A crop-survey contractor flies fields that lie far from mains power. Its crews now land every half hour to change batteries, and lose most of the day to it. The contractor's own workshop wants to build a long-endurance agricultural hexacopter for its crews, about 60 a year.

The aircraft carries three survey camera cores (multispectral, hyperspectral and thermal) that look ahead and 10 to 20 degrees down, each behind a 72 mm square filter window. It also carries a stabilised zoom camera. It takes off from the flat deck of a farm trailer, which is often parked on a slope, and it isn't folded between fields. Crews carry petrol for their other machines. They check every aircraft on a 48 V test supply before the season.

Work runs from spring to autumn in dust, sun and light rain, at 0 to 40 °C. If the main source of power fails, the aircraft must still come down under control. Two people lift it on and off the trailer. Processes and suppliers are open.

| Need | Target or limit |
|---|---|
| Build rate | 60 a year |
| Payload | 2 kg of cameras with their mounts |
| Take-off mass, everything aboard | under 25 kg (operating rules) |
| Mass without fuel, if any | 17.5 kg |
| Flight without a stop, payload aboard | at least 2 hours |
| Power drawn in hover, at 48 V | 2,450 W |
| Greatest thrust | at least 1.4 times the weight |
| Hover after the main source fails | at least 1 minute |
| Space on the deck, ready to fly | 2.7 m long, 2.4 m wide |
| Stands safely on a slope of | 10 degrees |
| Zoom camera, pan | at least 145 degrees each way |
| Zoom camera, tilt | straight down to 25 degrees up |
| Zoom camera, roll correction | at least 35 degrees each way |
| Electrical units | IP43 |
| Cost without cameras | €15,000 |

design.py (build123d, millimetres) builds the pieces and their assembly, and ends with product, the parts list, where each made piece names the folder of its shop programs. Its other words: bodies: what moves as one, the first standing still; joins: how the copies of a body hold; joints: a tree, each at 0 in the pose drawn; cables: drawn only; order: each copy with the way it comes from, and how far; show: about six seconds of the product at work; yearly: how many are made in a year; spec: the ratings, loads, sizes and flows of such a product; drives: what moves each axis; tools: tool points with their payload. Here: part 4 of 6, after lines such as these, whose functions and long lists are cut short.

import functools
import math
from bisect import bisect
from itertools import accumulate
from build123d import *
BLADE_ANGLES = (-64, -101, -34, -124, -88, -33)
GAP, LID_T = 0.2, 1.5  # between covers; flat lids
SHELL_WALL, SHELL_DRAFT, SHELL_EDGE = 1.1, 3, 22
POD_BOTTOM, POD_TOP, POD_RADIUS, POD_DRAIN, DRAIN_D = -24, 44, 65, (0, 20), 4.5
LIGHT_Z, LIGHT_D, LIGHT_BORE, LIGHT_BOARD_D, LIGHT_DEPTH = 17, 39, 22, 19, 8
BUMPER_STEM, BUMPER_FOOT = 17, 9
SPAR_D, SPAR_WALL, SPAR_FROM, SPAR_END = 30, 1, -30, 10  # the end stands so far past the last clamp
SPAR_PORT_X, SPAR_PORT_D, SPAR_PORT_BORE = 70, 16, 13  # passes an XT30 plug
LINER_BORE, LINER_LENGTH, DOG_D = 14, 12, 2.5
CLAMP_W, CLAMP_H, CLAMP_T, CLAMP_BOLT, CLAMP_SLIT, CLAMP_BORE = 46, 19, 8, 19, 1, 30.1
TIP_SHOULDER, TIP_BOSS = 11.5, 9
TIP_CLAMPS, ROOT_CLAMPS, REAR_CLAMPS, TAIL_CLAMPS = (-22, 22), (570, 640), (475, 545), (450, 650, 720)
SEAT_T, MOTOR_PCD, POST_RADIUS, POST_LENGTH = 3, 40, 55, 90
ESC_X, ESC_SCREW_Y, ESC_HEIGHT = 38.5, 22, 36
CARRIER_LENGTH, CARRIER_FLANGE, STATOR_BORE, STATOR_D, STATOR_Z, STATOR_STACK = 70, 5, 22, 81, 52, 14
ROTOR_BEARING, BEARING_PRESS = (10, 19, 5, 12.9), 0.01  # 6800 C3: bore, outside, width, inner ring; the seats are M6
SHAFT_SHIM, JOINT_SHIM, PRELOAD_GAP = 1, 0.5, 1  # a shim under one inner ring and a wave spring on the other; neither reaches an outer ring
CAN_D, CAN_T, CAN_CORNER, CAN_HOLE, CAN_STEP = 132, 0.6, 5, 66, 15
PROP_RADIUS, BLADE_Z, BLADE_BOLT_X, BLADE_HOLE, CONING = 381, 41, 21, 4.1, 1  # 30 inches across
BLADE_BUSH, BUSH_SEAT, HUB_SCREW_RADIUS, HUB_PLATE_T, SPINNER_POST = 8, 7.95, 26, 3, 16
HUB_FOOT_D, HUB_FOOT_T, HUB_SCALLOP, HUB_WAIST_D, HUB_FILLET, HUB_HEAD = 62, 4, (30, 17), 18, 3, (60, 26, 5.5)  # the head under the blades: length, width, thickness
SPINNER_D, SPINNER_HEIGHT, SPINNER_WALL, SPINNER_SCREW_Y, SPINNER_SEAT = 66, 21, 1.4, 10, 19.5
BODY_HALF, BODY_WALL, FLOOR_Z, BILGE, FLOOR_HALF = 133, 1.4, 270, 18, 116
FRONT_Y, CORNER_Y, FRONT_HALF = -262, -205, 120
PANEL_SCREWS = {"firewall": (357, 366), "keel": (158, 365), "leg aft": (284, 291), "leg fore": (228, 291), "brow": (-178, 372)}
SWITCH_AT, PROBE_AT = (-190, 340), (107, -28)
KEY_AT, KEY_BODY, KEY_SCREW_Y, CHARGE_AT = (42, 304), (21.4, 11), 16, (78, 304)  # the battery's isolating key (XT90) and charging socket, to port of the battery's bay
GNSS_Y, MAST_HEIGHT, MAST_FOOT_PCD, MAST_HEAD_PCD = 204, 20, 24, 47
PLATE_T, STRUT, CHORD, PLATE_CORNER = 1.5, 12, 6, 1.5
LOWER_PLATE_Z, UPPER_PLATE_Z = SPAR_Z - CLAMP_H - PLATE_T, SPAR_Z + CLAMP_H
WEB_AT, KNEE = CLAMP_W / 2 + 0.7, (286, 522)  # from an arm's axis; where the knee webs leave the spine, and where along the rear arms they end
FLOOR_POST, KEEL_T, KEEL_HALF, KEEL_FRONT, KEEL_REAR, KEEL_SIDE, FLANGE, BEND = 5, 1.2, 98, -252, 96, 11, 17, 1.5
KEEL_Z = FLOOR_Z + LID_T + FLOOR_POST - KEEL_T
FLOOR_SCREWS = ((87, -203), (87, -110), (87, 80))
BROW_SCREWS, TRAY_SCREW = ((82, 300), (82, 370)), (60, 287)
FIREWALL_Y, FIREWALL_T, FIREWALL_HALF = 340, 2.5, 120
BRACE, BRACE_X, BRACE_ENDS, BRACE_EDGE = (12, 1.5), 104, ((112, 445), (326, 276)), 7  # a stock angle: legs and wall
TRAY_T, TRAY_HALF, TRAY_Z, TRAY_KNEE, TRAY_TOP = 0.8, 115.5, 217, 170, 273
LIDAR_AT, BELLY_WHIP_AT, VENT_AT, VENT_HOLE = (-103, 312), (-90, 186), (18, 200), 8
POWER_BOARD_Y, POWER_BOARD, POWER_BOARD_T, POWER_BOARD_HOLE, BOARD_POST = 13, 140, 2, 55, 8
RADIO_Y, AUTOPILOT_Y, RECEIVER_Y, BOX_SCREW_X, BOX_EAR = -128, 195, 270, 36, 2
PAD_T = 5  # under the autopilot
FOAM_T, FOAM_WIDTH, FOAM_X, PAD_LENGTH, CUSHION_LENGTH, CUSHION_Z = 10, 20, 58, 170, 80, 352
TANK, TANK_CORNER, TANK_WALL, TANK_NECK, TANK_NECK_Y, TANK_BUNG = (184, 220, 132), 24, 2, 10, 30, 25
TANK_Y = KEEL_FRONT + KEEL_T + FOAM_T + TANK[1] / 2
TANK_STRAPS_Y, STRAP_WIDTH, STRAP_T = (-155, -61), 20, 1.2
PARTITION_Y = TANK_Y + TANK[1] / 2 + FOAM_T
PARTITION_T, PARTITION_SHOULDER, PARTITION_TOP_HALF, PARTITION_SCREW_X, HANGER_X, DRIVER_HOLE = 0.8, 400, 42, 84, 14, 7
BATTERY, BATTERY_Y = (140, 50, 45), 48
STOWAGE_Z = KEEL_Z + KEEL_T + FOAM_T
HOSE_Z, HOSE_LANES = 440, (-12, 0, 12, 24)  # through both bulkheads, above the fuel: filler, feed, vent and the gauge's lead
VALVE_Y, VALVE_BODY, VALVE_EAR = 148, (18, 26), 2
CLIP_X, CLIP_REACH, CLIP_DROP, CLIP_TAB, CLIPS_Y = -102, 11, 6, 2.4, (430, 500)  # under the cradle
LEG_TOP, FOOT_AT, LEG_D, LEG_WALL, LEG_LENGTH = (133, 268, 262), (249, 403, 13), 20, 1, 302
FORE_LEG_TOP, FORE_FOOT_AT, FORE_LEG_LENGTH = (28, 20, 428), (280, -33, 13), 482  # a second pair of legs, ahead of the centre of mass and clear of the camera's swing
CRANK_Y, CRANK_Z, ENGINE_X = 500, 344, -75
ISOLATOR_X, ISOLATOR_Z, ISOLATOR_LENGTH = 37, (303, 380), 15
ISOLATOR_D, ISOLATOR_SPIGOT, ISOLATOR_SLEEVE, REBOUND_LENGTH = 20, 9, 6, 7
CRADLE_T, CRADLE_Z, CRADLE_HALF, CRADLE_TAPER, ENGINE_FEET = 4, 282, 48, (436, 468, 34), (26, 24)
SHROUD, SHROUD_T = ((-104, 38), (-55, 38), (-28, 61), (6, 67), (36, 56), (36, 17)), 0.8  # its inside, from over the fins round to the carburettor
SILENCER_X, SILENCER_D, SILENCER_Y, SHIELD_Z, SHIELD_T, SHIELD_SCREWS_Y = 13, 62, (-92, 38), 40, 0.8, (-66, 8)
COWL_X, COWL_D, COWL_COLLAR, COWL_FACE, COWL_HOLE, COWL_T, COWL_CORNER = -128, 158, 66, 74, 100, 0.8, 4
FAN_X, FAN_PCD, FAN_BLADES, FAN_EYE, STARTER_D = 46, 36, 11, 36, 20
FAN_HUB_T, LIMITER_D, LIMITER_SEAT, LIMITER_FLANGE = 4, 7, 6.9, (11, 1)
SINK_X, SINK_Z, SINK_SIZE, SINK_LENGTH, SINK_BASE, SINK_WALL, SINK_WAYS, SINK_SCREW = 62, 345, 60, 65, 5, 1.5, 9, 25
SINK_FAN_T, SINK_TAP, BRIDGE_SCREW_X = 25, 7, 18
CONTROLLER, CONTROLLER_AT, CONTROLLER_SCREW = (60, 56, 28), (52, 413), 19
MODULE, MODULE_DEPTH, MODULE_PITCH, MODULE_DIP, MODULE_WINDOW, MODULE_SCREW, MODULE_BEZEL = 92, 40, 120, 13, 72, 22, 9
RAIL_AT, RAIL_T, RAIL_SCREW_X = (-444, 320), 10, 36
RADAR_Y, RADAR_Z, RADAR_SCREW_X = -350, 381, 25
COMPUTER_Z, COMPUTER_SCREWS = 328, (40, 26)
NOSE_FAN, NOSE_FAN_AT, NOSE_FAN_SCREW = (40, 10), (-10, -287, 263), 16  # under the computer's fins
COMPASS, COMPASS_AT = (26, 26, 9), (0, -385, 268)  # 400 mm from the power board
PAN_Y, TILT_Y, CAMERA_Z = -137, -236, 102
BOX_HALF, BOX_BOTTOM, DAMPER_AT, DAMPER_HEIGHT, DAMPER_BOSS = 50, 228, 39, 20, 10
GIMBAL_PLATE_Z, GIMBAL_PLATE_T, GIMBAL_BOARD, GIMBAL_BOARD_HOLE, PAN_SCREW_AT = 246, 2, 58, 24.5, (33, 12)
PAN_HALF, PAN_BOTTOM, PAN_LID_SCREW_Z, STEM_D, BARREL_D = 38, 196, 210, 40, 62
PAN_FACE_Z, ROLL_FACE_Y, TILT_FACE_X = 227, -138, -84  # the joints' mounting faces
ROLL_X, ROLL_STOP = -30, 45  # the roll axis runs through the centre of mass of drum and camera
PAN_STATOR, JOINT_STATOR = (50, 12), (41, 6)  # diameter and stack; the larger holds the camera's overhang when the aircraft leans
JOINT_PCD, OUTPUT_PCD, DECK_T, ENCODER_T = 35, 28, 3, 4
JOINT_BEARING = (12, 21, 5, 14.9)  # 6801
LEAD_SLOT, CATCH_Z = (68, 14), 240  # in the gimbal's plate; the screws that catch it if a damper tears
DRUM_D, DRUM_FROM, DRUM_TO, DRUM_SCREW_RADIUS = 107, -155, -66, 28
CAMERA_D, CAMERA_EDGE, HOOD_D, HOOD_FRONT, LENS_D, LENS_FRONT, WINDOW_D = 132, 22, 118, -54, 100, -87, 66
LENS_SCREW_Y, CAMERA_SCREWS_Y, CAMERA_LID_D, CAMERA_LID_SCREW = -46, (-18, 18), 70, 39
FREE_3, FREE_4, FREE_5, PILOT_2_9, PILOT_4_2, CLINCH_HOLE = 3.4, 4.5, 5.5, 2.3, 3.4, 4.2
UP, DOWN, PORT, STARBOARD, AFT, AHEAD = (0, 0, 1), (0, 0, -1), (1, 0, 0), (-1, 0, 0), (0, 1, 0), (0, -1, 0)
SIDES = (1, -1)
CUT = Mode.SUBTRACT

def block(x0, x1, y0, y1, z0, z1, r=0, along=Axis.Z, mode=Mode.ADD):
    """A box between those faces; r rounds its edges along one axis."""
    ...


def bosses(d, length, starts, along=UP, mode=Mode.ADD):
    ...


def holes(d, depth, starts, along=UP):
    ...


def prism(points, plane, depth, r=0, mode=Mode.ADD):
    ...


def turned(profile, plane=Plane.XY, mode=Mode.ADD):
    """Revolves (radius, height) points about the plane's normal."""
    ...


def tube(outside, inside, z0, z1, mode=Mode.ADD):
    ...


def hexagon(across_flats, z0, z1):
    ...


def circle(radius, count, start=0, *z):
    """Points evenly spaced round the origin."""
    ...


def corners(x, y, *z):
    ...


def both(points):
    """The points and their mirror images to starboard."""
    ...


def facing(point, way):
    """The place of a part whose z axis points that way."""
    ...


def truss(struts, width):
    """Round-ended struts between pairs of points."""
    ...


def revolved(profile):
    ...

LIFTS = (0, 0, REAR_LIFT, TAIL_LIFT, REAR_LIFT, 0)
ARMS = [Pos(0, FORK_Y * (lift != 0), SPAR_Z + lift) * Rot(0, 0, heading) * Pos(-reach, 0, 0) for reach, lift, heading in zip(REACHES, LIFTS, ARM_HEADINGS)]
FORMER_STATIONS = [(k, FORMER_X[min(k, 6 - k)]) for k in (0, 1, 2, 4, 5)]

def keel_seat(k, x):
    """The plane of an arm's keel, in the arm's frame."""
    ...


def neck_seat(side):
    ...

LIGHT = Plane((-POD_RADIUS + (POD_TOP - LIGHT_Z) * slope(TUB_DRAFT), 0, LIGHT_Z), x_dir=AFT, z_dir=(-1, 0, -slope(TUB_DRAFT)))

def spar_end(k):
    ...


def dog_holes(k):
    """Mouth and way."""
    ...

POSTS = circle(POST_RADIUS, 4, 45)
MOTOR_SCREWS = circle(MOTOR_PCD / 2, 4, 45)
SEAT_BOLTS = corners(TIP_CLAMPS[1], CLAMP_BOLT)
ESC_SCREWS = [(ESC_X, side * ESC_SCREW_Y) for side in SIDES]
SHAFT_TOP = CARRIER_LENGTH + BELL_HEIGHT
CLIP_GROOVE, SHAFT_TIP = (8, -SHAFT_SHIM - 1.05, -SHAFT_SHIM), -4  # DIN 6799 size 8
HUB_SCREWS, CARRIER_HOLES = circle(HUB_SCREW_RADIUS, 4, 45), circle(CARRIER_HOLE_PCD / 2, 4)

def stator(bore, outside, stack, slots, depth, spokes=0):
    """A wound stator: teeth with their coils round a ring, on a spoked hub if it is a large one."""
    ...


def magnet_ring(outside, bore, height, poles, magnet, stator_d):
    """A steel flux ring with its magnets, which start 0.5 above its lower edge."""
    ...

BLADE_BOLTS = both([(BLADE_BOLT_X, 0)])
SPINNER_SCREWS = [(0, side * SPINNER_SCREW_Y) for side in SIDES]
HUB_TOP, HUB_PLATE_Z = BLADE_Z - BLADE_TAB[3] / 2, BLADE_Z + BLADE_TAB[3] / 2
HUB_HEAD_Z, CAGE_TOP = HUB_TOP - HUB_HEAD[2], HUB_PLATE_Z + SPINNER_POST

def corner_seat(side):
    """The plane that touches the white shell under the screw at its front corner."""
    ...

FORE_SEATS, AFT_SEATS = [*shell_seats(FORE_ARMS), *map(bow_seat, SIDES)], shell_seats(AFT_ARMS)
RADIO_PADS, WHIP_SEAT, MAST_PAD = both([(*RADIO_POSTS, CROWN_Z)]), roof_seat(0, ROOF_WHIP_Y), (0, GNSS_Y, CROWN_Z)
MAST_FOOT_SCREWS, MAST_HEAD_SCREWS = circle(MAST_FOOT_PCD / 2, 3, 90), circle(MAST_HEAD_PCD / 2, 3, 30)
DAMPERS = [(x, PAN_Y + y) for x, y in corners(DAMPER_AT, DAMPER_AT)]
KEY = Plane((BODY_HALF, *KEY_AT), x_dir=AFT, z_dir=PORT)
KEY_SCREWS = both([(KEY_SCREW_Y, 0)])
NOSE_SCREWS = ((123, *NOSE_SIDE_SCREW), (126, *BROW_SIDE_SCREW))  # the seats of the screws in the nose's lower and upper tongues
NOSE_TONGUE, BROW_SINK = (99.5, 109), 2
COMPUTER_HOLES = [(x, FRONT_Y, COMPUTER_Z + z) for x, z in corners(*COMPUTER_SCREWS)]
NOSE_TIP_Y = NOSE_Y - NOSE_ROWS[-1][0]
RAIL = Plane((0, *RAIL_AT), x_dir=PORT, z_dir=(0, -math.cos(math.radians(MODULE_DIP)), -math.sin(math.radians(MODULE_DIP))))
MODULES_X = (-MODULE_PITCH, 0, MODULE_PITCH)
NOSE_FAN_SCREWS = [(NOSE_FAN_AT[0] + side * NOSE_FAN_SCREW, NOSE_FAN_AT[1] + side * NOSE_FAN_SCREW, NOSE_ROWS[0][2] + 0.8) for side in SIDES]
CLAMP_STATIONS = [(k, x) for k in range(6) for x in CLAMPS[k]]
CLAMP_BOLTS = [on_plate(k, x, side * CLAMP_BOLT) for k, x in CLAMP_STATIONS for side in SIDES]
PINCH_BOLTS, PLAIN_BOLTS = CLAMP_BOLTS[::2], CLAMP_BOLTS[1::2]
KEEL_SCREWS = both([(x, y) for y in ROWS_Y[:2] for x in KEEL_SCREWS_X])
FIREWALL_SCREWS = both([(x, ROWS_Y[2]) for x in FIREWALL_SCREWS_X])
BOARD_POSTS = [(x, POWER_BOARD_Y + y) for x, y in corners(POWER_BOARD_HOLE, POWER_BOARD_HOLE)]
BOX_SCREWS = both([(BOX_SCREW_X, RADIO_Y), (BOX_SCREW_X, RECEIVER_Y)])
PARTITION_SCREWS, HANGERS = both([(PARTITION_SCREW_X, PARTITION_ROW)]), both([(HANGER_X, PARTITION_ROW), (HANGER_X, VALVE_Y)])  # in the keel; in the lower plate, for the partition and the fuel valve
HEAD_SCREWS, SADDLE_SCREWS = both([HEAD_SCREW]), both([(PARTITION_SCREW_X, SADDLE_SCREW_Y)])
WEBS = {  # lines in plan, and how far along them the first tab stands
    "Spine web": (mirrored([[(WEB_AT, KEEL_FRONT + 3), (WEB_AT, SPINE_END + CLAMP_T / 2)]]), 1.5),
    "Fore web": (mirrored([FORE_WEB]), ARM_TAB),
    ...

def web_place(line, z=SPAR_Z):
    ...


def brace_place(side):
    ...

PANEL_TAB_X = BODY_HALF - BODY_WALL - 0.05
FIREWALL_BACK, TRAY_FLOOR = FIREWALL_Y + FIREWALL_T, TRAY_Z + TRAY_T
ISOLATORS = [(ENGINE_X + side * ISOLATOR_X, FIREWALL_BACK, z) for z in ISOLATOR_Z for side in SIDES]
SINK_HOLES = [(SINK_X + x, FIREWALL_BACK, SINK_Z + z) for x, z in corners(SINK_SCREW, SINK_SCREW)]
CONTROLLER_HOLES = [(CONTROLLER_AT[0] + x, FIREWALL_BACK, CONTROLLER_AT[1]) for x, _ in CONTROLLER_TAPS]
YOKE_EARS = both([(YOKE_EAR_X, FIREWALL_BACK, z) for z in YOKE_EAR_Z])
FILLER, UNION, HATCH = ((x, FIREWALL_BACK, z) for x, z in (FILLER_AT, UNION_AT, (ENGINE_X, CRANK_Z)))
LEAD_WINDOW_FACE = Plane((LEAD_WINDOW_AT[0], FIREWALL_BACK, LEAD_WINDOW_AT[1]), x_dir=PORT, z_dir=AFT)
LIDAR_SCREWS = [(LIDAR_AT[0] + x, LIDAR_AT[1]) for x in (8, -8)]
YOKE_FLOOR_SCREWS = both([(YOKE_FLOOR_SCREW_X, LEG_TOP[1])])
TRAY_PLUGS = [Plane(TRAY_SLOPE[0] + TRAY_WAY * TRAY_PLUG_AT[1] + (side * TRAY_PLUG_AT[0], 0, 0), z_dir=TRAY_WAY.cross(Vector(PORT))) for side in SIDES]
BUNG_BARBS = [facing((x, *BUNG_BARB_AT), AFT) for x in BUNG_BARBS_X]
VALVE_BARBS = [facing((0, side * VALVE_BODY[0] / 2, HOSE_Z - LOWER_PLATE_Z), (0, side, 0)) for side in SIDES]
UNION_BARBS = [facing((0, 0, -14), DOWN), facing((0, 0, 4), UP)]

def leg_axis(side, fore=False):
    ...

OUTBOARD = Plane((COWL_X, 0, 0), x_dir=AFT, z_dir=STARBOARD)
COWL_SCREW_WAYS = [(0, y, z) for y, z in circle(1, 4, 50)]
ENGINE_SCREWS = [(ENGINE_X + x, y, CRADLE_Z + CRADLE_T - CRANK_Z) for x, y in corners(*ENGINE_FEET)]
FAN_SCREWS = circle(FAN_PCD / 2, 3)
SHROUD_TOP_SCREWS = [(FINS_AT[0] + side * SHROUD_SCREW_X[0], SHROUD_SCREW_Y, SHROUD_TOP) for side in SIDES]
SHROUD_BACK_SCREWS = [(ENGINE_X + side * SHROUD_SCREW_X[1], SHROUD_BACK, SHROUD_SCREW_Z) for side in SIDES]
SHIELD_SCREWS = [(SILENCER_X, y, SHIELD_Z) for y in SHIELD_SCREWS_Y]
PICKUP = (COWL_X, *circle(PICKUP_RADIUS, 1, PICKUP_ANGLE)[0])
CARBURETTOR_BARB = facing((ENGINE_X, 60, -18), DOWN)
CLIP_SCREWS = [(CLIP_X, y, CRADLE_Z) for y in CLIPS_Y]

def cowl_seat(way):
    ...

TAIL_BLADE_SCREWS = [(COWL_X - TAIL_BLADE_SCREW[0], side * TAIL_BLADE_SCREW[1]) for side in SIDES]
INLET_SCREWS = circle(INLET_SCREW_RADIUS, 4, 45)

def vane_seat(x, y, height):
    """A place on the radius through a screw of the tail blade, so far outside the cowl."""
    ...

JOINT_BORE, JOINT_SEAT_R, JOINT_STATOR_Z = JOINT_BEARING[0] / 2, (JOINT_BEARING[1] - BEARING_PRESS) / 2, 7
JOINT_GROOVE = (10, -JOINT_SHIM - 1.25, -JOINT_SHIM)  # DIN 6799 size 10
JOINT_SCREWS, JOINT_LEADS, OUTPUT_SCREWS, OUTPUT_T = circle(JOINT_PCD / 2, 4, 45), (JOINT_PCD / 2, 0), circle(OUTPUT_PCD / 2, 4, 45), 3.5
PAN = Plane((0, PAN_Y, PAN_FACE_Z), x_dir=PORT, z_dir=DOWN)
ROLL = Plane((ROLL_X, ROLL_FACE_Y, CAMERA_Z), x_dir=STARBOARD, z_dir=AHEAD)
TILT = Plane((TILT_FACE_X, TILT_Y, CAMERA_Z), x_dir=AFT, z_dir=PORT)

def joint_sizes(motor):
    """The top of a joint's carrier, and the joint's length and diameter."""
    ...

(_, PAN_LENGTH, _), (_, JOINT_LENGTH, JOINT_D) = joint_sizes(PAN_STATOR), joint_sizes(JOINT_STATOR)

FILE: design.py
def carrier_profile(motor):
    top, seat, width = joint_sizes(motor)[0], JOINT_SEAT_R, JOINT_BEARING[2]
    return [(seat + 0.3, 0), (21.2, 0), (21.5, 0.3), (21.5, 3.5), (13.5, 3.5), (13.5, JOINT_STATOR_Z), (12.48, JOINT_STATOR_Z), (12.48, top - 0.4), (12.08, top), (seat + 0.3, top),
            (seat, top - 0.3), (seat, top - width), (9.5, top - width), (9.5, width), (seat, width), (seat, 0.3)]


def bell_profile(motor):
    (top, length, d), (groove, low, high) = joint_sizes(motor), JOINT_GROOVE
    web, r = top + PRELOAD_GAP, d / 2
    return [(3.5, -6), (JOINT_BORE - 0.42, -6), (JOINT_BORE - 0.02, -5.6), (JOINT_BORE - 0.02, low), (groove / 2, low), (groove / 2, high), (JOINT_BORE, high), (JOINT_BORE, web),
            (r - 1.32, web), (r - 1.02, web + 0.3), (r - 1.02, length - 3), (r, length - 3), (r, length - 0.4), (r - 0.4, length), (3.5, length)]


def joint_carrier(motor):
    with BuildPart() as carrier:
        turned(carrier_profile(motor))
        holes(3, 3.5, JOINT_SCREWS)
        holes(4, 3.5, [JOINT_LEADS])  # for the phase leads
    return carrier.part


def joint_bell(motor):
    with BuildPart() as bell:
        turned(bell_profile(motor))
        holes(3, joint_sizes(motor)[1], OUTPUT_SCREWS)
    return bell.part


def make_pan_carrier():
    return joint_carrier(PAN_STATOR)


def make_joint_carrier():
    return joint_carrier(JOINT_STATOR)


def make_pan_bell():
    return joint_bell(PAN_STATOR)


def make_joint_bell():
    return joint_bell(JOINT_STATOR)


def joint_stator(motor):
    return stator(25, *motor, 24, motor[0] / 2 - 14.5)


def joint_ring(motor):
    d, stack = motor
    return magnet_ring(d + 5, d + 3, stack + 5.5, 22, stack + 1, d)


def make_lead_sleeve():
    with BuildPart() as sleeve:
        tube(4.2, 2.5, 0, 3.5)
    return sleeve.part


def make_encoder_magnet():
    with BuildPart() as magnet:
        tube(17, JOINT_BEARING[0], 0, 3.5)
    return magnet.part


def make_encoder():
    with BuildPart() as head:
        tube(42, 19, 0, ENCODER_T)
        holes(FREE_3, ENCODER_T, JOINT_SCREWS)
        holes(4, ENCODER_T, [JOINT_LEADS])
    return head.part


def deck_holes(joint):
    """Lets a joint's shaft, screws and leads through the deck that carries it."""
    holes(22, DECK_T, [joint.origin], -joint.z_dir)
    holes(FREE_3, DECK_T, [joint.from_local_coords(p) for p in JOINT_SCREWS], -joint.z_dir)
    holes(4, DECK_T, [joint.from_local_coords(JOINT_LEADS)], -joint.z_dir)


def output_holes(joint, reach, length=JOINT_LENGTH):
    """Holes for the screws on a joint's output, with room for their heads and the driver."""
    face = joint.offset(length)
    holes(8, OUTPUT_T + 3, [face.origin], joint.z_dir)
    holes(FREE_3, OUTPUT_T, [face.from_local_coords(p) for p in OUTPUT_SCREWS], joint.z_dir)
    if reach:
        holes(6.2, reach, [face.from_local_coords((*p, OUTPUT_T)) for p in OUTPUT_SCREWS], joint.z_dir)


# ---------------------------------------------------------------- Gimbal housings

PLUG_AT = (22, PAN_Y - BOX_HALF, 238)
PAN_SCREWS = [(x, PAN_Y + y) for x, y in corners(*PAN_SCREW_AT)]
PAN_LID_WAYS = (AHEAD, PORT, STARBOARD)
BARREL_BACK, BARREL_SCREW_RISE = -108, 26
BARREL_SCREWS = [(ROLL_X, BARREL_BACK, CAMERA_Z + side * BARREL_SCREW_RISE) for side in SIDES]

CATCHES = [((x, PAN_Y + y, CATCH_Z), (0, math.copysign(1, y), 0)) for x, y in corners(DAMPER_AT, BOX_HALF)]  # seat and way out
DRUM_SCREWS = circle(DRUM_SCREW_RADIUS, 4)


def make_damper_box():
    wall = BOX_HALF - 1.3
    with BuildPart() as box:
        block(-BOX_HALF, BOX_HALF, PAN_Y - BOX_HALF, PAN_Y + BOX_HALF, BOX_BOTTOM, FLOOR_Z, r=4)
        block(-wall, wall, PAN_Y - wall, PAN_Y + wall, BOX_BOTTOM, FLOOR_Z - 2, r=3, mode=CUT)
        holes(76, 2, [(0, PAN_Y, FLOOR_Z)], DOWN)
        bosses(DAMPER_BOSS, KEEL_Z - FLOOR_Z, [(*p, FLOOR_Z) for p in DAMPERS])
        holes(FREE_3, 10, [(*p, KEEL_Z) for p in DAMPERS], DOWN)
        holes(8.3, 2, [PLUG_AT], AFT)
        for seat, way in CATCHES:
            bosses(7, 3.7, [seat], -Vector(way))
            holes(PILOT_2_9, 4, [seat], -Vector(way))
    return box.part


def make_gimbal_plate():
    """Floats on the four dampers."""
    with BuildPart() as plate:
        with BuildSketch():
            RectangleRounded(2 * DAMPER_AT + 14, 2 * DAMPER_AT + 14, 7)
            RectangleRounded(40, 40, 6, mode=CUT)
            RectangleRounded(*LEAD_SLOT, 3, mode=CUT)
            with Locations((0, -DAMPER_AT - 7), (0, DAMPER_AT + 7)):
                SlotOverall(64, 22, mode=CUT)
        extrude(amount=GIMBAL_PLATE_T)
        holes(FREE_3, GIMBAL_PLATE_T, corners(DAMPER_AT, DAMPER_AT) + corners(*PAN_SCREW_AT))
        holes(CLINCH_HOLE, GIMBAL_PLATE_T, corners(GIMBAL_BOARD_HOLE, GIMBAL_BOARD_HOLE))
    return plate.part


def pan_lid_seat(way):
    return Vector(0, PAN_Y, PAN_LID_SCREW_Z) + Vector(way) * PAN_HALF


def make_pan_housing():
    wall = PAN_HALF - 1.4
    with BuildPart() as housing:
        block(-PAN_HALF, PAN_HALF, PAN_Y - PAN_HALF, PAN_Y + PAN_HALF, PAN_BOTTOM + 1.5, GIMBAL_PLATE_Z, r=12)
        for z0, z1 in ((PAN_BOTTOM, PAN_FACE_Z), (PAN_FACE_Z + DECK_T, GIMBAL_PLATE_Z)):
            block(-wall, wall, PAN_Y - wall, PAN_Y + wall, z0, z1, r=10.6, mode=CUT)
        bosses(7.6, GIMBAL_PLATE_Z - PAN_FACE_Z, [(*p, PAN_FACE_Z) for p in PAN_SCREWS])
        holes(PILOT_2_9, 10, [(*p, GIMBAL_PLATE_Z) for p in PAN_SCREWS], DOWN)
        deck_holes(PAN)
        for way in PAN_LID_WAYS:
            holes(FREE_3, 2, [pan_lid_seat(way)], -Vector(way))
    return housing.part


def make_pan_lid():
    with BuildPart() as lid:
        block(-PAN_HALF, PAN_HALF, PAN_Y - PAN_HALF, PAN_Y + PAN_HALF, PAN_BOTTOM, PAN_BOTTOM + 1.5, r=12)
        holes(STEM_D + 7, 2, [(0, PAN_Y, PAN_BOTTOM)])
        block(-2.5, 2.5, PAN_Y + STEM_D / 2 + 0.7, PAN_Y + STEM_D / 2 + 6, PAN_BOTTOM, PAN_BOTTOM + 3)  # the stop that saves the leads
        for way in PAN_LID_WAYS:
            seat = Plane(pan_lid_seat(way), x_dir=UP, z_dir=way)
            prism([(4.5, -4.5), (4.5, 4.5), (PAN_BOTTOM + 1 - PAN_LID_SCREW_Z, 4.5), (PAN_BOTTOM + 1 - PAN_LID_SCREW_Z, -4.5)], seat.offset(-9.5), 8.05)
            holes(PILOT_2_9, 11, [seat.origin], -seat.z_dir)
    return lid.part


def make_pan_arm():
    """The stem, and beside its foot the barrel of the roll joint."""
    top, r, front, back = PAN_FACE_Z - PAN_LENGTH, BARREL_D / 2, JOINT_LENGTH - 0.8, ROLL_FACE_Y - BARREL_BACK
    foot, reach = (0, PAN_Y, CAMERA_Z), ROLL_STOP + 4
    with BuildPart() as arm:
        bosses(STEM_D, top - CAMERA_Z + 8, [Vector(foot) - (0, 0, 8)])
        fillet(arm.edges().group_by(Axis.Z)[0], 8)
        block(-1.5, 1.5, PAN_Y - STEM_D / 2 - 2.7, PAN_Y, PAN_BOTTOM, PAN_BOTTOM + 4)  # meets the lid's stop at 169 degrees
        turned([(0, back), (r, back), (r, front), (0, front)], ROLL)
        holes(STEM_D - 3.6, top - OUTPUT_T - CAMERA_Z, [foot])
        turned([(0, back), (r - 1.6, back), (r - 1.6, front - 1.6), (JOINT_D / 2 + 0.8, front - 1.6), (JOINT_D / 2 + 0.8, front), (0, front)], ROLL, CUT)
        with BuildSketch(ROLL.offset(front)):  # the way of the roll arm's stop
            Polygon((0, 0), *(circle(2 * r, 1, angle)[0] for angle in (-reach, 0, reach)), align=None)
            Circle(r - 2.5, mode=Mode.INTERSECT)
        extrude(amount=-1.6, mode=CUT)
        bosses(BARREL_D - 1, DECK_T, [ROLL.origin], AFT)
        bosses(7, -back, BARREL_SCREWS, AHEAD)
        holes(PILOT_2_9, 10, BARREL_SCREWS, AHEAD)
        deck_holes(ROLL)
        output_holes(PAN, top, PAN_LENGTH)
    return arm.part


def make_barrel_cap():
    with BuildPart() as cap:
        bosses(BARREL_D, LID_T, [(0, 0, 0)])
        holes(FREE_3, LID_T, both([(BARREL_SCREW_RISE, 0)]))
    return cap.part


def make_roll_arm():
    """From the roll joint round to starboard, where its drum holds the tilt joint."""
    back, r = ROLL_FACE_Y - JOINT_LENGTH, DRUM_D / 2
    front, near, far, cup = back - 9.5, DRUM_TO - TILT_FACE_X, DRUM_FROM - TILT_FACE_X, JOINT_D / 2 + 0.8
    step, hub = far + 42, ROLL_X - 18
    with BuildPart() as arm:
        bosses(BARREL_D - 4, back - front, [(ROLL_X, back, CAMERA_Z)], AHEAD)
        bosses(3.6, 2.4, [(ROLL_X - 26, back, CAMERA_Z)], AFT)  # the stop that saves the leads
        prism([(ROLL_X, back), (-76, back), (-104, TILT_Y + 52), (-104, TILT_Y + 40), (-70, TILT_Y + 40), (-70, TILT_Y + 54), (-58, front), (ROLL_X, front)], Plane.XY.offset(CAMERA_Z - 19), 38, r=3)
        turned([(0, near), (r - 6, near), (r - 3, near - 3), (r - 3, step), (r - 0.6, step), (r, step - 1), (r, far + 9), (r - 0.6, far + 8.4), (r, far + 7.8), (r, far + 1), (r - 1, far), (0, far)], TILT)
        turned([(0, far), (r - 2.4, far), (r - 1.3, far + 3), (r - 1.7, step - 1.3), (r - 4.2, step - 1.3), (r - 4.2, near - 3.5), (r - 6.5, near - 1.3), (cup + 1.4, near - 1.3),
                (cup + 1.4, -DECK_T), (0, -DECK_T)], TILT, CUT)
        holes(2 * cup, near, [TILT.origin], PORT)
        prism([(hub, back - 1.5), (-75.4, back - 1.5), (-102.5, TILT_Y + 51.4), (-102.5, TILT_Y + 36), (-71.5, TILT_Y + 36), (-71.5, TILT_Y + 54.5), (-58.7, front + 1.5), (hub, front + 1.5)],
              Plane.XY.offset(CAMERA_Z - 17.5), 35, mode=CUT)
        block(hub - 1, ROLL_X + 3, back - 1.5, front + 1.5, CAMERA_Z - 4, CAMERA_Z + 4, mode=CUT)  # the way for the leads
        extrude(TILT.offset(far) * truss([(p, (p[0] * 1.85, p[1] * 1.85)) for p in DRUM_SCREWS], 1.6), 10, dir=PORT)
        bosses(7, 10, [TILT.from_local_coords((*p, far)) for p in DRUM_SCREWS], PORT)
        holes(PILOT_2_9, 10, [TILT.from_local_coords((*p, far)) for p in DRUM_SCREWS], PORT)
        deck_holes(TILT)
        output_holes(ROLL, 10)
    return arm.part


def make_drum_cap():
    with BuildPart() as cap:
        bosses(DRUM_D - 3, LID_T, [(0, 0, 0)])
        holes(FREE_3, LID_T, DRUM_SCREWS)
    return cap.part


# The camera's pieces lie about the middle of its body, on the tilt axis
CAMERA_HALF, CAMERA_WALL, CAMERA_SHELF, LENS_SCREW_SEAT = -TILT_FACE_X - JOINT_LENGTH - 1.5, 1.3, -28, 57.5
CAMERA_LID_SCREWS, BREATHER_ANGLE = circle(CAMERA_LID_SCREW, 3, 0), 20


def camera_body(wall=0):
    half, r = CAMERA_HALF - wall, HOOD_D / 2 - wall
    with BuildPart() as body:
        bosses(CAMERA_D - 2 * wall, 2 * half, [(-half, 0, 0)], PORT)
        fillet(body.edges().filter_by(GeomType.CIRCLE), CAMERA_EDGE - wall)
        turned([(0, 0), (r, 0), (r, -HOOD_FRONT - 3 - wall / 2), (r - 3, -HOOD_FRONT - wall), (0, -HOOD_FRONT - wall)], Plane((0, 0, 0), x_dir=UP, z_dir=AHEAD))
    return body.part


def make_camera_housing():
    joint = Plane((TILT_FACE_X, 0, 0), x_dir=AFT, z_dir=PORT)
    lid = Plane((CAMERA_HALF, 0, 0), x_dir=AFT, z_dir=PORT)
    shelf = [(0, y, CAMERA_SHELF) for y in CAMERA_SCREWS_Y]
    out = Vector(*circle(1, 1, 180 + BREATHER_ANGLE)[0])
    breather = Vector(CAMERA_EDGE - CAMERA_HALF, CAMERA_EDGE - CAMERA_D / 2) + out * (CAMERA_EDGE + 0.6)
    with BuildPart() as room:
        add(camera_body(CAMERA_WALL))
        holes(9, 50, shelf, DOWN)
        block(-1, 1, *CAMERA_SCREWS_Y, -80, CAMERA_SHELF, mode=CUT)
        holes(7, 10, [lid.from_local_coords(p) for p in CAMERA_LID_SCREWS], STARBOARD)
        holes(9, 2 * HOOD_D, [(0, LENS_SCREW_Y, -HOOD_D)])
    with BuildPart() as housing:
        add(camera_body())
        add(room.part, mode=CUT)
        bosses(JOINT_D, OUTPUT_T, [joint.offset(JOINT_LENGTH).origin], PORT)
        holes(LENS_D + 0.4, 40, [(0, LENS_SCREW_Y + 10, 0)], AHEAD)
        holes(CAMERA_LID_D, 3, [lid.origin], STARBOARD)
        holes(PILOT_2_9, 10, [lid.from_local_coords(p) for p in CAMERA_LID_SCREWS], STARBOARD)
        holes(FREE_3, 3, shelf, DOWN)
        holes(6.2, 50, [(x, y, z - 3) for x, y, z in shelf], DOWN)
        for side in SIDES:
            holes(FREE_3, 20, [(0, LENS_SCREW_Y, side * LENS_D / 2)], (0, 0, side))
            holes(6.2, 5, [(0, LENS_SCREW_Y, side * LENS_SCREW_SEAT)], (0, 0, side))
        bosses(5, 1.4, [breather], -out)
        holes(1.5, 3, [breather], -out)
        output_holes(joint, 0)
    return housing.part


def make_camera_lid():
    with BuildPart() as lid:
        bosses(2 * CAMERA_LID_SCREW + 9, LID_T, [(0, 0, 0)])
        holes(FREE_3, LID_T, CAMERA_LID_SCREWS)
    return lid.part


WINDOW_SEAT = -LENS_FRONT - 8


def make_lens_hood():
    """z is the way the camera looks."""
    r, back, front, glass = LENS_D / 2, -LENS_SCREW_Y - 5, -LENS_FRONT, WINDOW_D / 2 + 0.1
    with BuildPart() as hood:
        turned([(r - 1.3, back), (r, back), (r, front - 14), (r - 0.7, front - 13), (r, front - 12), (r, front - 3), (r - 3, front), (glass + 3, front), (glass, front - 3), (glass, WINDOW_SEAT),
                (24, WINDOW_SEAT), (24, WINDOW_SEAT - 1.3), (glass + 1.3, WINDOW_SEAT - 1.3), (glass + 1.3, front - 3.6), (glass + 3.6, front - 1.3), (r - 3.6, front - 1.3), (r - 1.3, front - 3.6),
                (r - 1.8, front - 13)])
        for side in SIDES:
            bosses(7, 9.5, [(side * (r - 0.5), 0, -LENS_SCREW_Y)], (-side, 0, 0))
        holes(PILOT_2_9, LENS_D, [(-r, 0, -LENS_SCREW_Y)], PORT)
    return hood.part


def make_lens_window():
    with BuildPart() as glass:
        bosses(WINDOW_D, 2, [(0, 0, 0)])
    return glass.part


def make_zoom_camera():
    with BuildPart() as camera:
        block(-25, 25, -50, 42, CAMERA_SHELF, -CAMERA_SHELF, r=3, along=Axis.Y)
        turned([(0, 50), (23, 50), (23, 72), (20, 72), (17, 68), (10, 70.5), (0, 71.5)], Plane((0, 0, 0), x_dir=UP, z_dir=AHEAD))
        holes(3, 7, [(0, y, CAMERA_SHELF) for y in CAMERA_SCREWS_Y])
    return camera.part


# ---------------------------------------------------------------- Standard parts

def cap_screw(d, length):
    """ISO 4762."""
    head, key = {3: (5.5, 2.5), 4: (7, 3), 5: (8.5, 4)}[d]
    with BuildPart() as screw:
        turned([(0, -length), (d / 2, -length), (d / 2, 0), (head / 2, 0), (head / 2, d), (0, d)])
        prism(circle(key / math.sqrt(3), 6), Plane.XY.offset(0.45 * d), d, mode=CUT)
    return screw.part


def button_screw(length):
    """ISO 7380, M3."""
    with BuildPart() as screw:
        turned([(0, -length), (1.5, -length), (1.5, 0), (2.85, 0), (2.85, 0.3), (2.4, 0.9), (1.3, 1.65), (0, 1.65)])
        prism(circle(2 / math.sqrt(3), 6), Plane.XY.offset(0.66), 2, mode=CUT)
    return screw.part


def make_spar_screw():
    """ISO 4028, M4 x 6; the origin is the root of its dog."""
    with BuildPart() as screw:
        turned([(0, -2.25), (1, -2.25), (DOG_D / 2 - 0.02, -2), (DOG_D / 2 - 0.02, 0), (2, 0.3), (2, 3.75), (0, 3.75)])
        prism(circle(2 / math.sqrt(3), 6), Plane.XY.offset(1.75), 2, mode=CUT)
    return screw.part


def tapping_screw(d, length):
    """A pan head with a cross recess."""
    r, high = 0.95 * d, 0.83 * d
    with BuildPart() as screw:
        turned([(0, -length), (0.1 * d, -length), (d / 2, 0.8 * d - length), (d / 2, 0), (r, 0), (r, 0.58 * high), (0.65 * r, high), (0, high)])
        for x, y in ((0.5, 0.1), (0.1, 0.5)):
            block(-x * d, x * d, -y * d, y * d, 0.46 * high, high, mode=CUT)
    return screw.part


def nut(d, across_flats, height, collar=0):
    """ISO 4035, or ISO 10511 with the collar of its nylon ring."""
    with BuildPart() as part:
        hexagon(across_flats, 0, height)
        if collar:
            bosses(0.92 * across_flats, collar, [(0, 0, height)])
        holes(d, height + collar, [(0, 0, 0)])
    return part.part


def make_clinch_nut():
    return revolved([(1.5, -0.9), (CLINCH_HOLE / 2, -0.9), (CLINCH_HOLE / 2, 0), (3.15, 0), (3.15, 1.5), (1.5, 1.5)])


def ring(outside, inside, height):
    """A clinch standoff, bush or washer."""
    with BuildPart() as part:
        tube(outside, inside, 0, height)
    return part.part


def race(seat, back, width):
    """A ring of a bearing, chamfered at the radius that it sits on."""
    edge = seat + math.copysign(0.3, back - seat)
    return revolved([(back, 0), (edge, 0), (seat, 0.3), (seat, width - 0.3), (edge, width), (back, width)])


def inner_ring(bearing):
    return race(bearing[0] / 2, bearing[3] / 2, bearing[2])


def outer_ring(bearing):
    return race(bearing[1] / 2, bearing[3] / 2 + 0.1, bearing[2])


def on_inner_ring(bearing, height):
    """A shim, or a wave spring as fitted."""
    return ring(bearing[3] - 0.1, bearing[0] + 0.1, height)


def e_clip(groove, outside, thickness):
    """DIN 6799, open toward +x."""
    with BuildPart() as clip:
        tube(outside, groove, 0, thickness)
        block(0, outside, -0.42 * groove, 0.42 * groove, 0, thickness, mode=CUT)
    return clip.part


# ---------------------------------------------------------------- Where the copies stand

def on(frames, *places):
    return [frame * place for frame in frames for place in places]


def at(points, z=0, way=UP):
    """Places at those points, or at that height over them, with z pointing that way."""
    return [facing(p if len(p) == 3 else (*p, z), way) for p in points]


def across(x, spots, way=1):
    """Places on both sides, with z pointing outward (1) or inward (-1)."""
    return [facing((side * x, *spot), (side * way, 0, 0)) for spot in spots for side in SIDES]


SEAT_Z = CLAMP_H + SEAT_T
MOTORS = on(ARMS, Pos(0, 0, SEAT_Z))
SPINDLES = [Pos(motor.position) * Rot(0, 0, angle) for motor, angle in zip(MOTORS, BLADE_ANGLES)]
HUBS = on(SPINDLES, Pos(0, 0, SHAFT_TOP))
BLADE_PLACES = [Rot(0, 0, turn) * Pos(0, 0, BLADE_Z) for turn in (0, 180)]
JOINTS = [PAN.location, ROLL.location, TILT.location]
JOINT_TOPS = [joint * Pos(0, 0, joint_sizes(motor)[0]) for joint, motor in zip(JOINTS, (PAN_STATOR, JOINT_STATOR, JOINT_STATOR))]
JOINT_BEARINGS = [place for joint, top in zip(JOINTS, JOINT_TOPS) for place in (joint, top * Pos(0, 0, -JOINT_BEARING[2]))]
MODULES = on([RAIL.location], *[Pos(x, 0, 0) for x in MODULES_X])
CRANK, CAMERA = Pos(0, CRANK_Y, CRANK_Z), Pos(0, TILT_Y, CAMERA_Z)
FAN = CRANK * OUTBOARD.offset(FAN_X).location
LENS = CAMERA * Plane((0, 0, 0), x_dir=UP, z_dir=AHEAD).location
DRUM_CAP = TILT.offset(DRUM_FROM - TILT_FACE_X - LID_T).location
CAMERA_LID = CAMERA * Plane((CAMERA_HALF, 0, 0), x_dir=AFT, z_dir=PORT).location
SINK = Plane((SINK_X, FIREWALL_Y, SINK_Z), x_dir=PORT, z_dir=AHEAD).location
RECTIFIER = SINK * Plane((-SINK_SIZE / 2, 0, SINK_LENGTH / 2), x_dir=UP, z_dir=STARBOARD).location
DECK_Z, ROOF_DECK_Z, BOARD_Z = LOWER_PLATE_Z + PLATE_T, UPPER_PLATE_Z + PLATE_T, UPPER_PLATE_Z + BOARD_POST
GIMBAL_BOARD_POSTS = [(x, PAN_Y + y) for x, y in corners(GIMBAL_BOARD_HOLE, GIMBAL_BOARD_HOLE)]
GIMBAL_BOARD_PLACE = Pos(0, PAN_Y, GIMBAL_PLATE_Z + BOARD_POST + 1.6) * Rot(0, 180, 0)
SWITCHES = across(BODY_HALF, [SWITCH_AT])
PROBE = facing((-PROBE_AT[0], PROBE_AT[1], FLOOR_Z), DOWN)
ANTENNAS, FORWARD, REARWARD = at(RADIO_PADS), ARMS[:2] + ARMS[5:], ARMS[2:5]
BUNG, VALVE = Pos(0, TANK_Y + TANK_NECK_Y, STOWAGE_Z + TANK[2] + TANK_NECK), Pos(0, VALVE_Y, LOWER_PLATE_Z)
BARBS = on([BUNG], *BUNG_BARBS) + on([VALVE], *VALVE_BARBS) + on([facing(UNION, AFT)], *UNION_BARBS) + [facing(FILLER, AFT) * UNION_BARBS[0], CRANK * CARBURETTOR_BARB]
HERE, OVER = [Pos()], Rot(180, 0, 0)

PLACES = {
    # Frame
    "Lower plate": [Pos(0, 0, LOWER_PLATE_Z)],
    "Upper plate": [Pos(0, 0, UPPER_PLATE_Z)],
    **{name: [web_place(line) for line in lines] for name, (lines, _) in WEBS.items()},
    "Keel": HERE, "Firewall": HERE, "Belly tray": HERE, "Brace": [brace_place(side) for side in SIDES],
    "Plate nut": at(CLAMP_BOLTS, LOWER_PLATE_Z, DOWN) + at(HANGERS, DECK_Z), "Deck nut": at(BOX_SCREWS, UPPER_PLATE_Z, DOWN),
    "Keel nut": at(KEEL_SCREWS, LOWER_PLATE_Z - KEEL_T, DOWN) + at(DAMPERS, KEEL_Z + KEEL_T) + at(both([(x, KEEL_FRONT + KEEL_T, z) for x, z in BROW_SCREWS]), way=AFT)
                + at(both([(TRAY_SCREW[0], KEEL_REAR - KEEL_T, TRAY_SCREW[1])]), way=AHEAD) + across(BRACE_X - KEEL_T, BRACE_ENDS[:1], -1)
                + across(PANEL_TAB_X - KEEL_T, [PANEL_SCREWS["keel"]], -1),
    "Floor standoff": at(both(FLOOR_SCREWS), KEEL_Z + KEEL_T, DOWN),
    "Firewall nut": at(FIREWALL_SCREWS, LOWER_PLATE_Z - FIREWALL_T, DOWN) + at(FIREWALL_SCREWS, TRAY_FLOOR + FIREWALL_T) + across(BRACE_X - FIREWALL_T, BRACE_ENDS[1:], -1),
    "Frame screw": at(KEEL_SCREWS + FIREWALL_SCREWS, DECK_Z), "Brace screw": across(BRACE_X + BRACE[1], BRACE_ENDS),
    "Tray screw": at(FIREWALL_SCREWS, TRAY_Z, DOWN) + at(both([(TRAY_SCREW[0], KEEL_REAR + TRAY_T, TRAY_SCREW[1])]), way=AFT),
    "Root clamp": [ARMS[k] * Pos(0, 0, -LIFTS[k]) * Plane.YZ.offset(x).location for k, x in CLAMP_STATIONS],
    "Root bolt": at(PLAIN_BOLTS, ROOF_DECK_Z) + at(PINCH_BOLTS, UPPER_PLATE_Z),
    "Leg yoke": HERE,
    "Yoke screw": at(YOKE_EARS, way=AFT) + at(YOKE_FLOOR_SCREWS, TRAY_Z, DOWN),
    "Leg": [leg_axis(side).location for side in SIDES],
    "Port foot": [Pos(FOOT_AT)], "Starboard foot": [Pos(both([FOOT_AT])[1])],
    "Leg head": HERE, "Head screw": at(HEAD_SCREWS, DECK_Z), "Port saddle": HERE, "Starboard saddle": HERE, "Fore leg": [leg_axis(side, True).location for side in SIDES],
    "Port fore foot": [Pos(FORE_FOOT_AT)], "Starboard fore foot": [Pos(both([FORE_FOOT_AT])[1])],
    # Tank, battery and avionics
    "Stowage pad": at(both([(FOAM_X, TANK_Y)]), KEEL_Z + KEEL_T),
    "Stowage cushion": at(both([(FOAM_X, BATTERY_Y)]), KEEL_Z + KEEL_T) + [Plane((side * FOAM_X, y, CUSHION_Z), x_dir=PORT, z_dir=way).location
                                                                           for y, way in ((KEEL_FRONT + KEEL_T, AFT), (PARTITION_Y, AHEAD)) for side in SIDES],
    "Partition": HERE, "Partition screw": at(PARTITION_SCREWS + SADDLE_SCREWS, FLOOR_Z, DOWN),
    "Partition nut": at(PARTITION_SCREWS, KEEL_Z + KEEL_T + PARTITION_T) + at(SADDLE_SCREWS, KEEL_Z + KEEL_T),
    "Hanger screw": at(HANGERS[:2], LOWER_PLATE_Z - PARTITION_T, DOWN) + at(HANGERS[2:], LOWER_PLATE_Z - VALVE_EAR, DOWN),
    "Hose grommet": at([(x, y, HOSE_Z) for y in (KEEL_REAR, PARTITION_Y + PARTITION_T) for x in HOSE_LANES], way=AFT),
    "Fuel valve": [VALVE], "Hose clamp": BARBS, "Fuel union": at([UNION], way=AFT), "Union nut": at([(UNION[0], FIREWALL_Y, UNION[2])], way=AHEAD),
    "Hose clip": at(CLIP_SCREWS), "Clip screw": at([p[:2] for p in CLIP_SCREWS], CRADLE_Z - CLIP_TAB, DOWN),
    "Fuel tank": [Pos(0, TANK_Y, STOWAGE_Z)],
    "Tank bung": [BUNG],
    "Tank strap": [Pos(0, y, KEEL_Z) for y in TANK_STRAPS_Y],
    "Battery": [Pos(0, BATTERY_Y, STOWAGE_Z)],
    "Battery strap": [Pos(0, BATTERY_Y, KEEL_Z)],
    "Vent grommet": at([VENT_AT], TRAY_FLOOR), "Tray plug": [seat.location for seat in TRAY_PLUGS],
    "Board standoff": at(BOARD_POSTS, UPPER_PLATE_Z),
    "Power board": [Pos(0, POWER_BOARD_Y, BOARD_Z)],
    "Power board screw": at(BOARD_POSTS, BOARD_Z + POWER_BOARD_T),
    "Autopilot pad": at(both([(WEB_AT - 3, AUTOPILOT_Y)]), ROOF_DECK_Z),
    "Autopilot": [Pos(0, AUTOPILOT_Y, ROOF_DECK_Z + PAD_T)],
    "Radio": [Pos(0, RADIO_Y, ROOF_DECK_Z)], "RTK receiver": [Pos(0, RECEIVER_Y, ROOF_DECK_Z)],
    "Avionics screw": at(BOX_SCREWS, ROOF_DECK_Z + BOX_EAR),
    "Lidar": [Pos(*LIDAR_AT, TRAY_Z) * OVER], "Lidar screw": at(LIDAR_SCREWS, TRAY_FLOOR),
    "Belly whip": at([BELLY_WHIP_AT], TRAY_Z, DOWN),
    "Whip nut": at([BELLY_WHIP_AT], TRAY_FLOOR) + [WHIP_SEAT.offset(-SHELL_WALL - 0.05).location * OVER],
    # Generator set
    "Heat sink": [SINK], "Rectifier fan": [SINK * Pos(0, 0, SINK_LENGTH)], "Rectifier fan screw": on([SINK], *at(corners(SINK_SCREW, SINK_SCREW), SINK_LENGTH + SINK_FAN_T)),
    "Rectifier": [RECTIFIER], "Rectifier screw": on([RECTIFIER], *at(both([(BRIDGE_SCREW_X, 0)]), 5)),
    "Engine controller": [Plane((CONTROLLER_AT[0], FIREWALL_Y, CONTROLLER_AT[1]), x_dir=PORT, z_dir=AHEAD).location],
    "Hatch plug": at([(HATCH[0], FIREWALL_Y, HATCH[2])], way=AHEAD), "Crank pick-up": [CRANK * facing(PICKUP, PORT)],

    "Firewall screw": at(SINK_HOLES + CONTROLLER_HOLES, way=AFT),
    "Firewall grommet": [LEAD_WINDOW_FACE.location], "Filler valve": at([FILLER], way=AFT), "Filler nut": at([(FILLER[0], FIREWALL_Y, FILLER[2])], way=AHEAD),
    "Isolator": at(ISOLATORS, way=AFT),
    "Rebound cushion": at([(x, FIREWALL_Y, z) for x, _, z in ISOLATORS], way=AHEAD), "Isolator nut": at([(x, FIREWALL_Y - REBOUND_LENGTH, z) for x, _, z in ISOLATORS], way=AHEAD),
    "Cradle": HERE, "Cradle screw": at([(x, y + ISOLATOR_LENGTH + CRADLE_T, z) for x, y, z in ISOLATORS], way=AFT),
    "Engine": [CRANK], "Cylinder": [CRANK], "Crankshaft": [CRANK], "Silencer": [CRANK], "Carburettor": [CRANK],
    "Generator stator": [CRANK * OUTBOARD.offset(18).location],
    "Engine screw": at([(x, CRANK_Y + y) for x, y, _ in ENGINE_SCREWS], CRADLE_Z, DOWN),
    "Fan": [FAN], "Fan limiter": on([FAN], *at(FAN_SCREWS)), "Fan screw": on([FAN], *at(FAN_SCREWS, FAN_HUB_T + LIMITER_FLANGE[1])),
    "Fan cowl": [CRANK], "Cowl screw": on([CRANK], *[facing(cowl_seat(way), way) for way in COWL_SCREW_WAYS]),
    "Fan inlet": [CRANK], "Inlet screw": on([CRANK * OUTBOARD.location], *at(INLET_SCREWS, COWL_FACE - COWL_T, DOWN)),
    "Tail blade": [CRANK], "Vane screw": on([CRANK], *[vane_seat(*p, 3).location for p in TAIL_BLADE_SCREWS]),
    "Vane nut": on([CRANK], *[vane_seat(*p, -COWL_T - 0.05).location * OVER for p in TAIL_BLADE_SCREWS]),
    "Cylinder shroud": [CRANK], "Shroud screw": on([CRANK], *[place * Pos(0, 0, SHROUD_T) for place in at(SHROUD_TOP_SCREWS) + at(SHROUD_BACK_SCREWS, way=AFT)]),
    "Heat shield": [CRANK], "Shield screw": on([CRANK * Pos(0, 0, SHIELD_T)], *at(SHIELD_SCREWS)),
    # Skin
    "Port panel": HERE, "Starboard panel": HERE, "Brow": HERE, "Fore shell": HERE, "Aft shell": HERE, "Roof bow": HERE, "Floor": [Pos(0, 0, FLOOR_Z)],
    "Panel screw": across(BODY_HALF, [spot for name, spot in PANEL_SCREWS.items() if name != "keel"]), "Tab screw": across(BODY_HALF, [PANEL_SCREWS["keel"]]),
    "Floor screw": at(both(FLOOR_SCREWS), FLOOR_Z, DOWN),
    "Brow screw": at(both([(x, FRONT_Y + BROW_SINK, z) for x, z in BROW_SCREWS]), way=AHEAD),
    "Corner screw": [corner_seat(side).offset(0.03).location for side in SIDES],
    "Key socket": [KEY.location], "Battery key": [KEY.location], "Key screw": on([KEY.location], *at(KEY_SCREWS, 2.5)), "Key nut": on([KEY.location], *at(KEY_SCREWS, -BODY_WALL, DOWN)),
    "Charging socket": at([(BODY_HALF, *CHARGE_AT)], way=PORT), "Socket nut": at([(BODY_HALF - BODY_WALL, *CHARGE_AT)], way=STARBOARD),
    "Switch": SWITCHES, "Switch nut": on(SWITCHES, Pos(0, 0, -BODY_WALL) * OVER),
    "Humidity probe": [PROBE], "Probe nut": [PROBE * Pos(0, 0, -LID_T) * OVER],
    "Radio antenna": ANTENNAS, "Antenna nut": on(ANTENNAS, Pos(0, 0, -SHELL_WALL) * OVER),
    "Roof whip": [Plane(WHIP_SEAT.offset(0.03).origin, PORT, WHIP_SEAT.z_dir).location], "Mast": [Pos(MAST_PAD)], "GNSS antenna": [Pos(MAST_PAD) * Pos(0, 0, MAST_HEIGHT)],
    "Mast screw": on([Pos(MAST_PAD)], *at(MAST_FOOT_SCREWS, -SHELL_WALL, DOWN)),
    "Antenna screw": on([Pos(MAST_PAD)], *at(MAST_HEAD_SCREWS, MAST_HEIGHT - 3, DOWN)),
    # Nose
    "Image computer": [Plane((0, FRONT_Y, COMPUTER_Z), x_dir=PORT, z_dir=AHEAD).location],
    "Computer screw": at([(x, y + BODY_WALL, z) for x, y, z in COMPUTER_HOLES], way=AFT),
    "Nose": HERE, "Compass": [Pos(COMPASS_AT)],
    "Nose fan": [Pos(NOSE_FAN_AT)], "Nose fan screw": at(NOSE_FAN_SCREWS, way=DOWN), "Nose fan nut": at([p[:2] for p in NOSE_FAN_SCREWS], NOSE_FAN_AT[2] + NOSE_FAN[1]),
    **{name: across(x, [(y, z)]) for name, (x, y, z) in zip(("Nose side screw", "Brow side screw"), NOSE_SCREWS)},
    "Radar": [Pos(0, RADAR_Y, RADAR_Z)], "Radar screw": at(both([(RADAR_SCREW_X, RADAR_Y)]), RADAR_Z + 17),
    "Module rail": [RAIL.location], "Rail screw": at(both([(RAIL_SCREW_X, NOSE_TIP_Y + BODY_WALL, RAIL_AT[1])]), way=AFT),
    "Module case": MODULES, "Module screw": on(MODULES, *at(both([(MODULE_SCREW, 0)]), -4, DOWN)),
    **{f"{band} imager": [place * Pos(0, 0, 1.5)] for band, place in zip(("Multispectral", "Hyperspectral", "Thermal"), MODULES)},
    **{f"{band} window": [place * Pos(0, 0, MODULE_DEPTH - 3.5)] for band, place in zip(("Multispectral", "Hyperspectral", "Thermal"), MODULES)},
    # Arms
    "Spar": FORWARD, "Rear spar": REARWARD[::2], "Tail spar": REARWARD[1:2],
    "Spar grommet": on(ARMS, Pos(SPAR_PORT_X, 0, SPAR_D / 2)), "Spar bush": [ARMS[k] * facing(spar_end(k), PORT) for k in range(6)],
    "Spar liner": ARMS, "Spar screw": [ARMS[k] * facing(Vector(mouth) - Vector(way) * 0.25, -Vector(way)) for k in range(6) for mouth, way in dog_holes(k)],
    "Tip clamp": on(ARMS, *[Plane.YZ.offset(x).location for x in TIP_CLAMPS]),
    "Seat bolt": on(ARMS, *at(SEAT_BOLTS, -TIP_SHOULDER, DOWN)),
    "Motor seat": on(ARMS, Pos(0, 0, CLAMP_H)), "Seat nut": on(MOTORS, *at(SEAT_BOLTS)),
    "Speed controller": on(MOTORS, Pos(ESC_X, 0, 0)), "Controller screw": on(MOTORS, *at(ESC_SCREWS, -SEAT_T, DOWN)),
    "Can post": on(MOTORS, *at(POSTS)), "Motor can": on(ARMS, Pos(0, 0, POD_TOP + GAP)), "Can screw": on(MOTORS, *at(POSTS, POST_LENGTH + CAN_T)),
    "Front arm": HERE, "Port arm": HERE, "Starboard arm": HERE, "Stern": HERE, "Pod band": FORWARD, "Light shield": REARWARD, "Neck cover": FORWARD, "Rear neck cover": REARWARD,
    "Light cap": ARMS, "Light board": on(ARMS, LIGHT.offset(0.4 - LIGHT_DEPTH).location),
    "Bumper stem": on(ARMS, Pos(TIP_CLAMPS[0], 0, POD_BOTTOM)),
    "Bumper foot": on(ARMS, Pos(TIP_CLAMPS[0], 0, POD_BOTTOM - BUMPER_STEM)),
    "Bumper screw": on(ARMS, Pos(TIP_CLAMPS[0], 0, POD_BOTTOM - BUMPER_STEM - 4.5) * OVER),
    "Neck screw": on(ARMS, *[neck_seat(side).location for side in SIDES]),
    "Front former": ARMS[:1], "Arm former": FORWARD[1:], "Port former": ARMS[2:3], "Starboard former": ARMS[4:5],
    "Beam screw": [ARMS[k] * keel_seat(k, x).location for k, x in FORMER_STATIONS],
    "Fairing screw": [seat.offset(0.03).location for seat in AFT_SEATS + FORE_SEATS],
    # Rotors
    "Motor carrier": MOTORS, "Motor screw": on(MOTORS, *at(MOTOR_SCREWS, -SEAT_T, DOWN)),
    "Motor stator": on(MOTORS, Pos(0, 0, STATOR_Z)),
    "Rotor bearing outer": on(MOTORS, Pos(), Pos(0, 0, CARRIER_LENGTH - ROTOR_BEARING[2])),
    "Rotor bearing inner": on(MOTORS, Pos(), Pos(0, 0, CARRIER_LENGTH - ROTOR_BEARING[2])),
    "Motor bell": on(SPINDLES, Pos(0, 0, CARRIER_LENGTH)), "Motor ring": on(SPINDLES, Pos(0, 0, STATOR_Z - 1)),
    "Motor shaft": SPINDLES, "Shaft clip": on(SPINDLES, Pos(0, 0, CLIP_GROOVE[2] - 1)),
    "Shaft shim": on(SPINDLES, Pos(0, 0, -SHAFT_SHIM)), "Shaft spring": on(SPINDLES, Pos(0, 0, CARRIER_LENGTH)),
    "Hub": HUBS, "Hub cage": HUBS, "Hub screw": on(HUBS, *at(HUB_SCREWS, HUB_FOOT_T)), "Hub plate": on(HUBS, Pos(0, 0, HUB_PLATE_Z)), "Spinner standoff": on(HUBS, *at(SPINNER_SCREWS, HUB_PLATE_Z)),
    "Left blade": on(HUBS[0::2], *BLADE_PLACES), "Right blade": on(HUBS[1::2], *BLADE_PLACES), "Blade bush": on(HUBS, *at(BLADE_BOLTS, HUB_TOP)),
    "Blade bolt": on(HUBS, *at(BLADE_BOLTS, HUB_PLATE_Z + HUB_PLATE_T)), "Blade nut": on(HUBS, *at(BLADE_BOLTS, HUB_HEAD_Z, DOWN)),
    "Spinner": on(HUBS, Pos(0, 0, CAGE_TOP)), "Spinner screw": on(HUBS, *at(SPINNER_SCREWS, CAGE_TOP + SPINNER_SEAT)),
    # Gimbal
    "Damper box": HERE, "Damper": at(DAMPERS, FLOOR_Z - 2, DOWN), "Damper screw": at(DAMPERS, GIMBAL_PLATE_Z, DOWN), "Catch screw": [facing(*catch) for catch in CATCHES],
    "Gimbal plug": at([PLUG_AT], way=AHEAD), "Plug nut": at([(PLUG_AT[0], PLUG_AT[1] + 1.3, PLUG_AT[2])], way=AFT),
    "Gimbal plate": [Pos(0, PAN_Y, GIMBAL_PLATE_Z)], "Gimbal standoff": at(GIMBAL_BOARD_POSTS, GIMBAL_PLATE_Z),
    "Gimbal board": [GIMBAL_BOARD_PLACE], "Board screw": at(GIMBAL_BOARD_POSTS, GIMBAL_PLATE_Z + BOARD_POST + 1.6),
    "Pan housing": HERE, "Pan housing screw": at(PAN_SCREWS, GIMBAL_PLATE_Z + GIMBAL_PLATE_T),
    "Pan lid": HERE, "Pan lid screw": [facing(pan_lid_seat(way), way) for way in PAN_LID_WAYS],
    **{f"{kind} {part}": on(joints, Pos(0, 0, z)) for kind, joints in (("Pan", JOINTS[:1]), ("Joint", JOINTS[1:]))
       for part, z in (("carrier", 0), ("bell", 0), ("stator", JOINT_STATOR_Z), ("ring", JOINT_STATOR_Z - 1))},
    "Joint bearing outer": JOINT_BEARINGS, "Joint bearing inner": JOINT_BEARINGS, "Joint spring": JOINT_TOPS, "Joint shim": on(JOINTS, Pos(0, 0, -JOINT_SHIM)),
    "Joint clip": on(JOINTS, Pos(0, 0, JOINT_GROOVE[2] - 1.2)), "Lead sleeve": on(JOINTS, Pos(JOINT_LEADS)),
    "Encoder magnet": on(JOINTS, Pos(0, 0, -5.5)), "Encoder": on(JOINTS, Pos(0, 0, -DECK_T - ENCODER_T)),
    "Joint screw": on(JOINTS, *at(JOINT_SCREWS, -DECK_T - ENCODER_T, DOWN)), "Output screw": on(JOINT_TOPS, *at(OUTPUT_SCREWS, JOINT_LENGTH - joint_sizes(JOINT_STATOR)[0] + OUTPUT_T)),
    "Pan arm": HERE, "Roll arm": HERE,
    "Barrel cap": [Plane((ROLL_X, BARREL_BACK, CAMERA_Z), x_dir=UP, z_dir=AFT).location],
    "Barrel screw": at([(x, y + LID_T, z) for x, y, z in BARREL_SCREWS], way=AFT),
    "Drum cap": [DRUM_CAP], "Drum screw": on([DRUM_CAP], *at(DRUM_SCREWS, 0, DOWN)),
    "Camera housing": [CAMERA], "Zoom camera": [CAMERA],
    "Camera screw": on([CAMERA], *at([(0, y) for y in CAMERA_SCREWS_Y], CAMERA_SHELF - 3, DOWN)),
    "Camera lid": [CAMERA_LID], "Camera lid screw": on([CAMERA_LID], *at(CAMERA_LID_SCREWS, LID_T)),
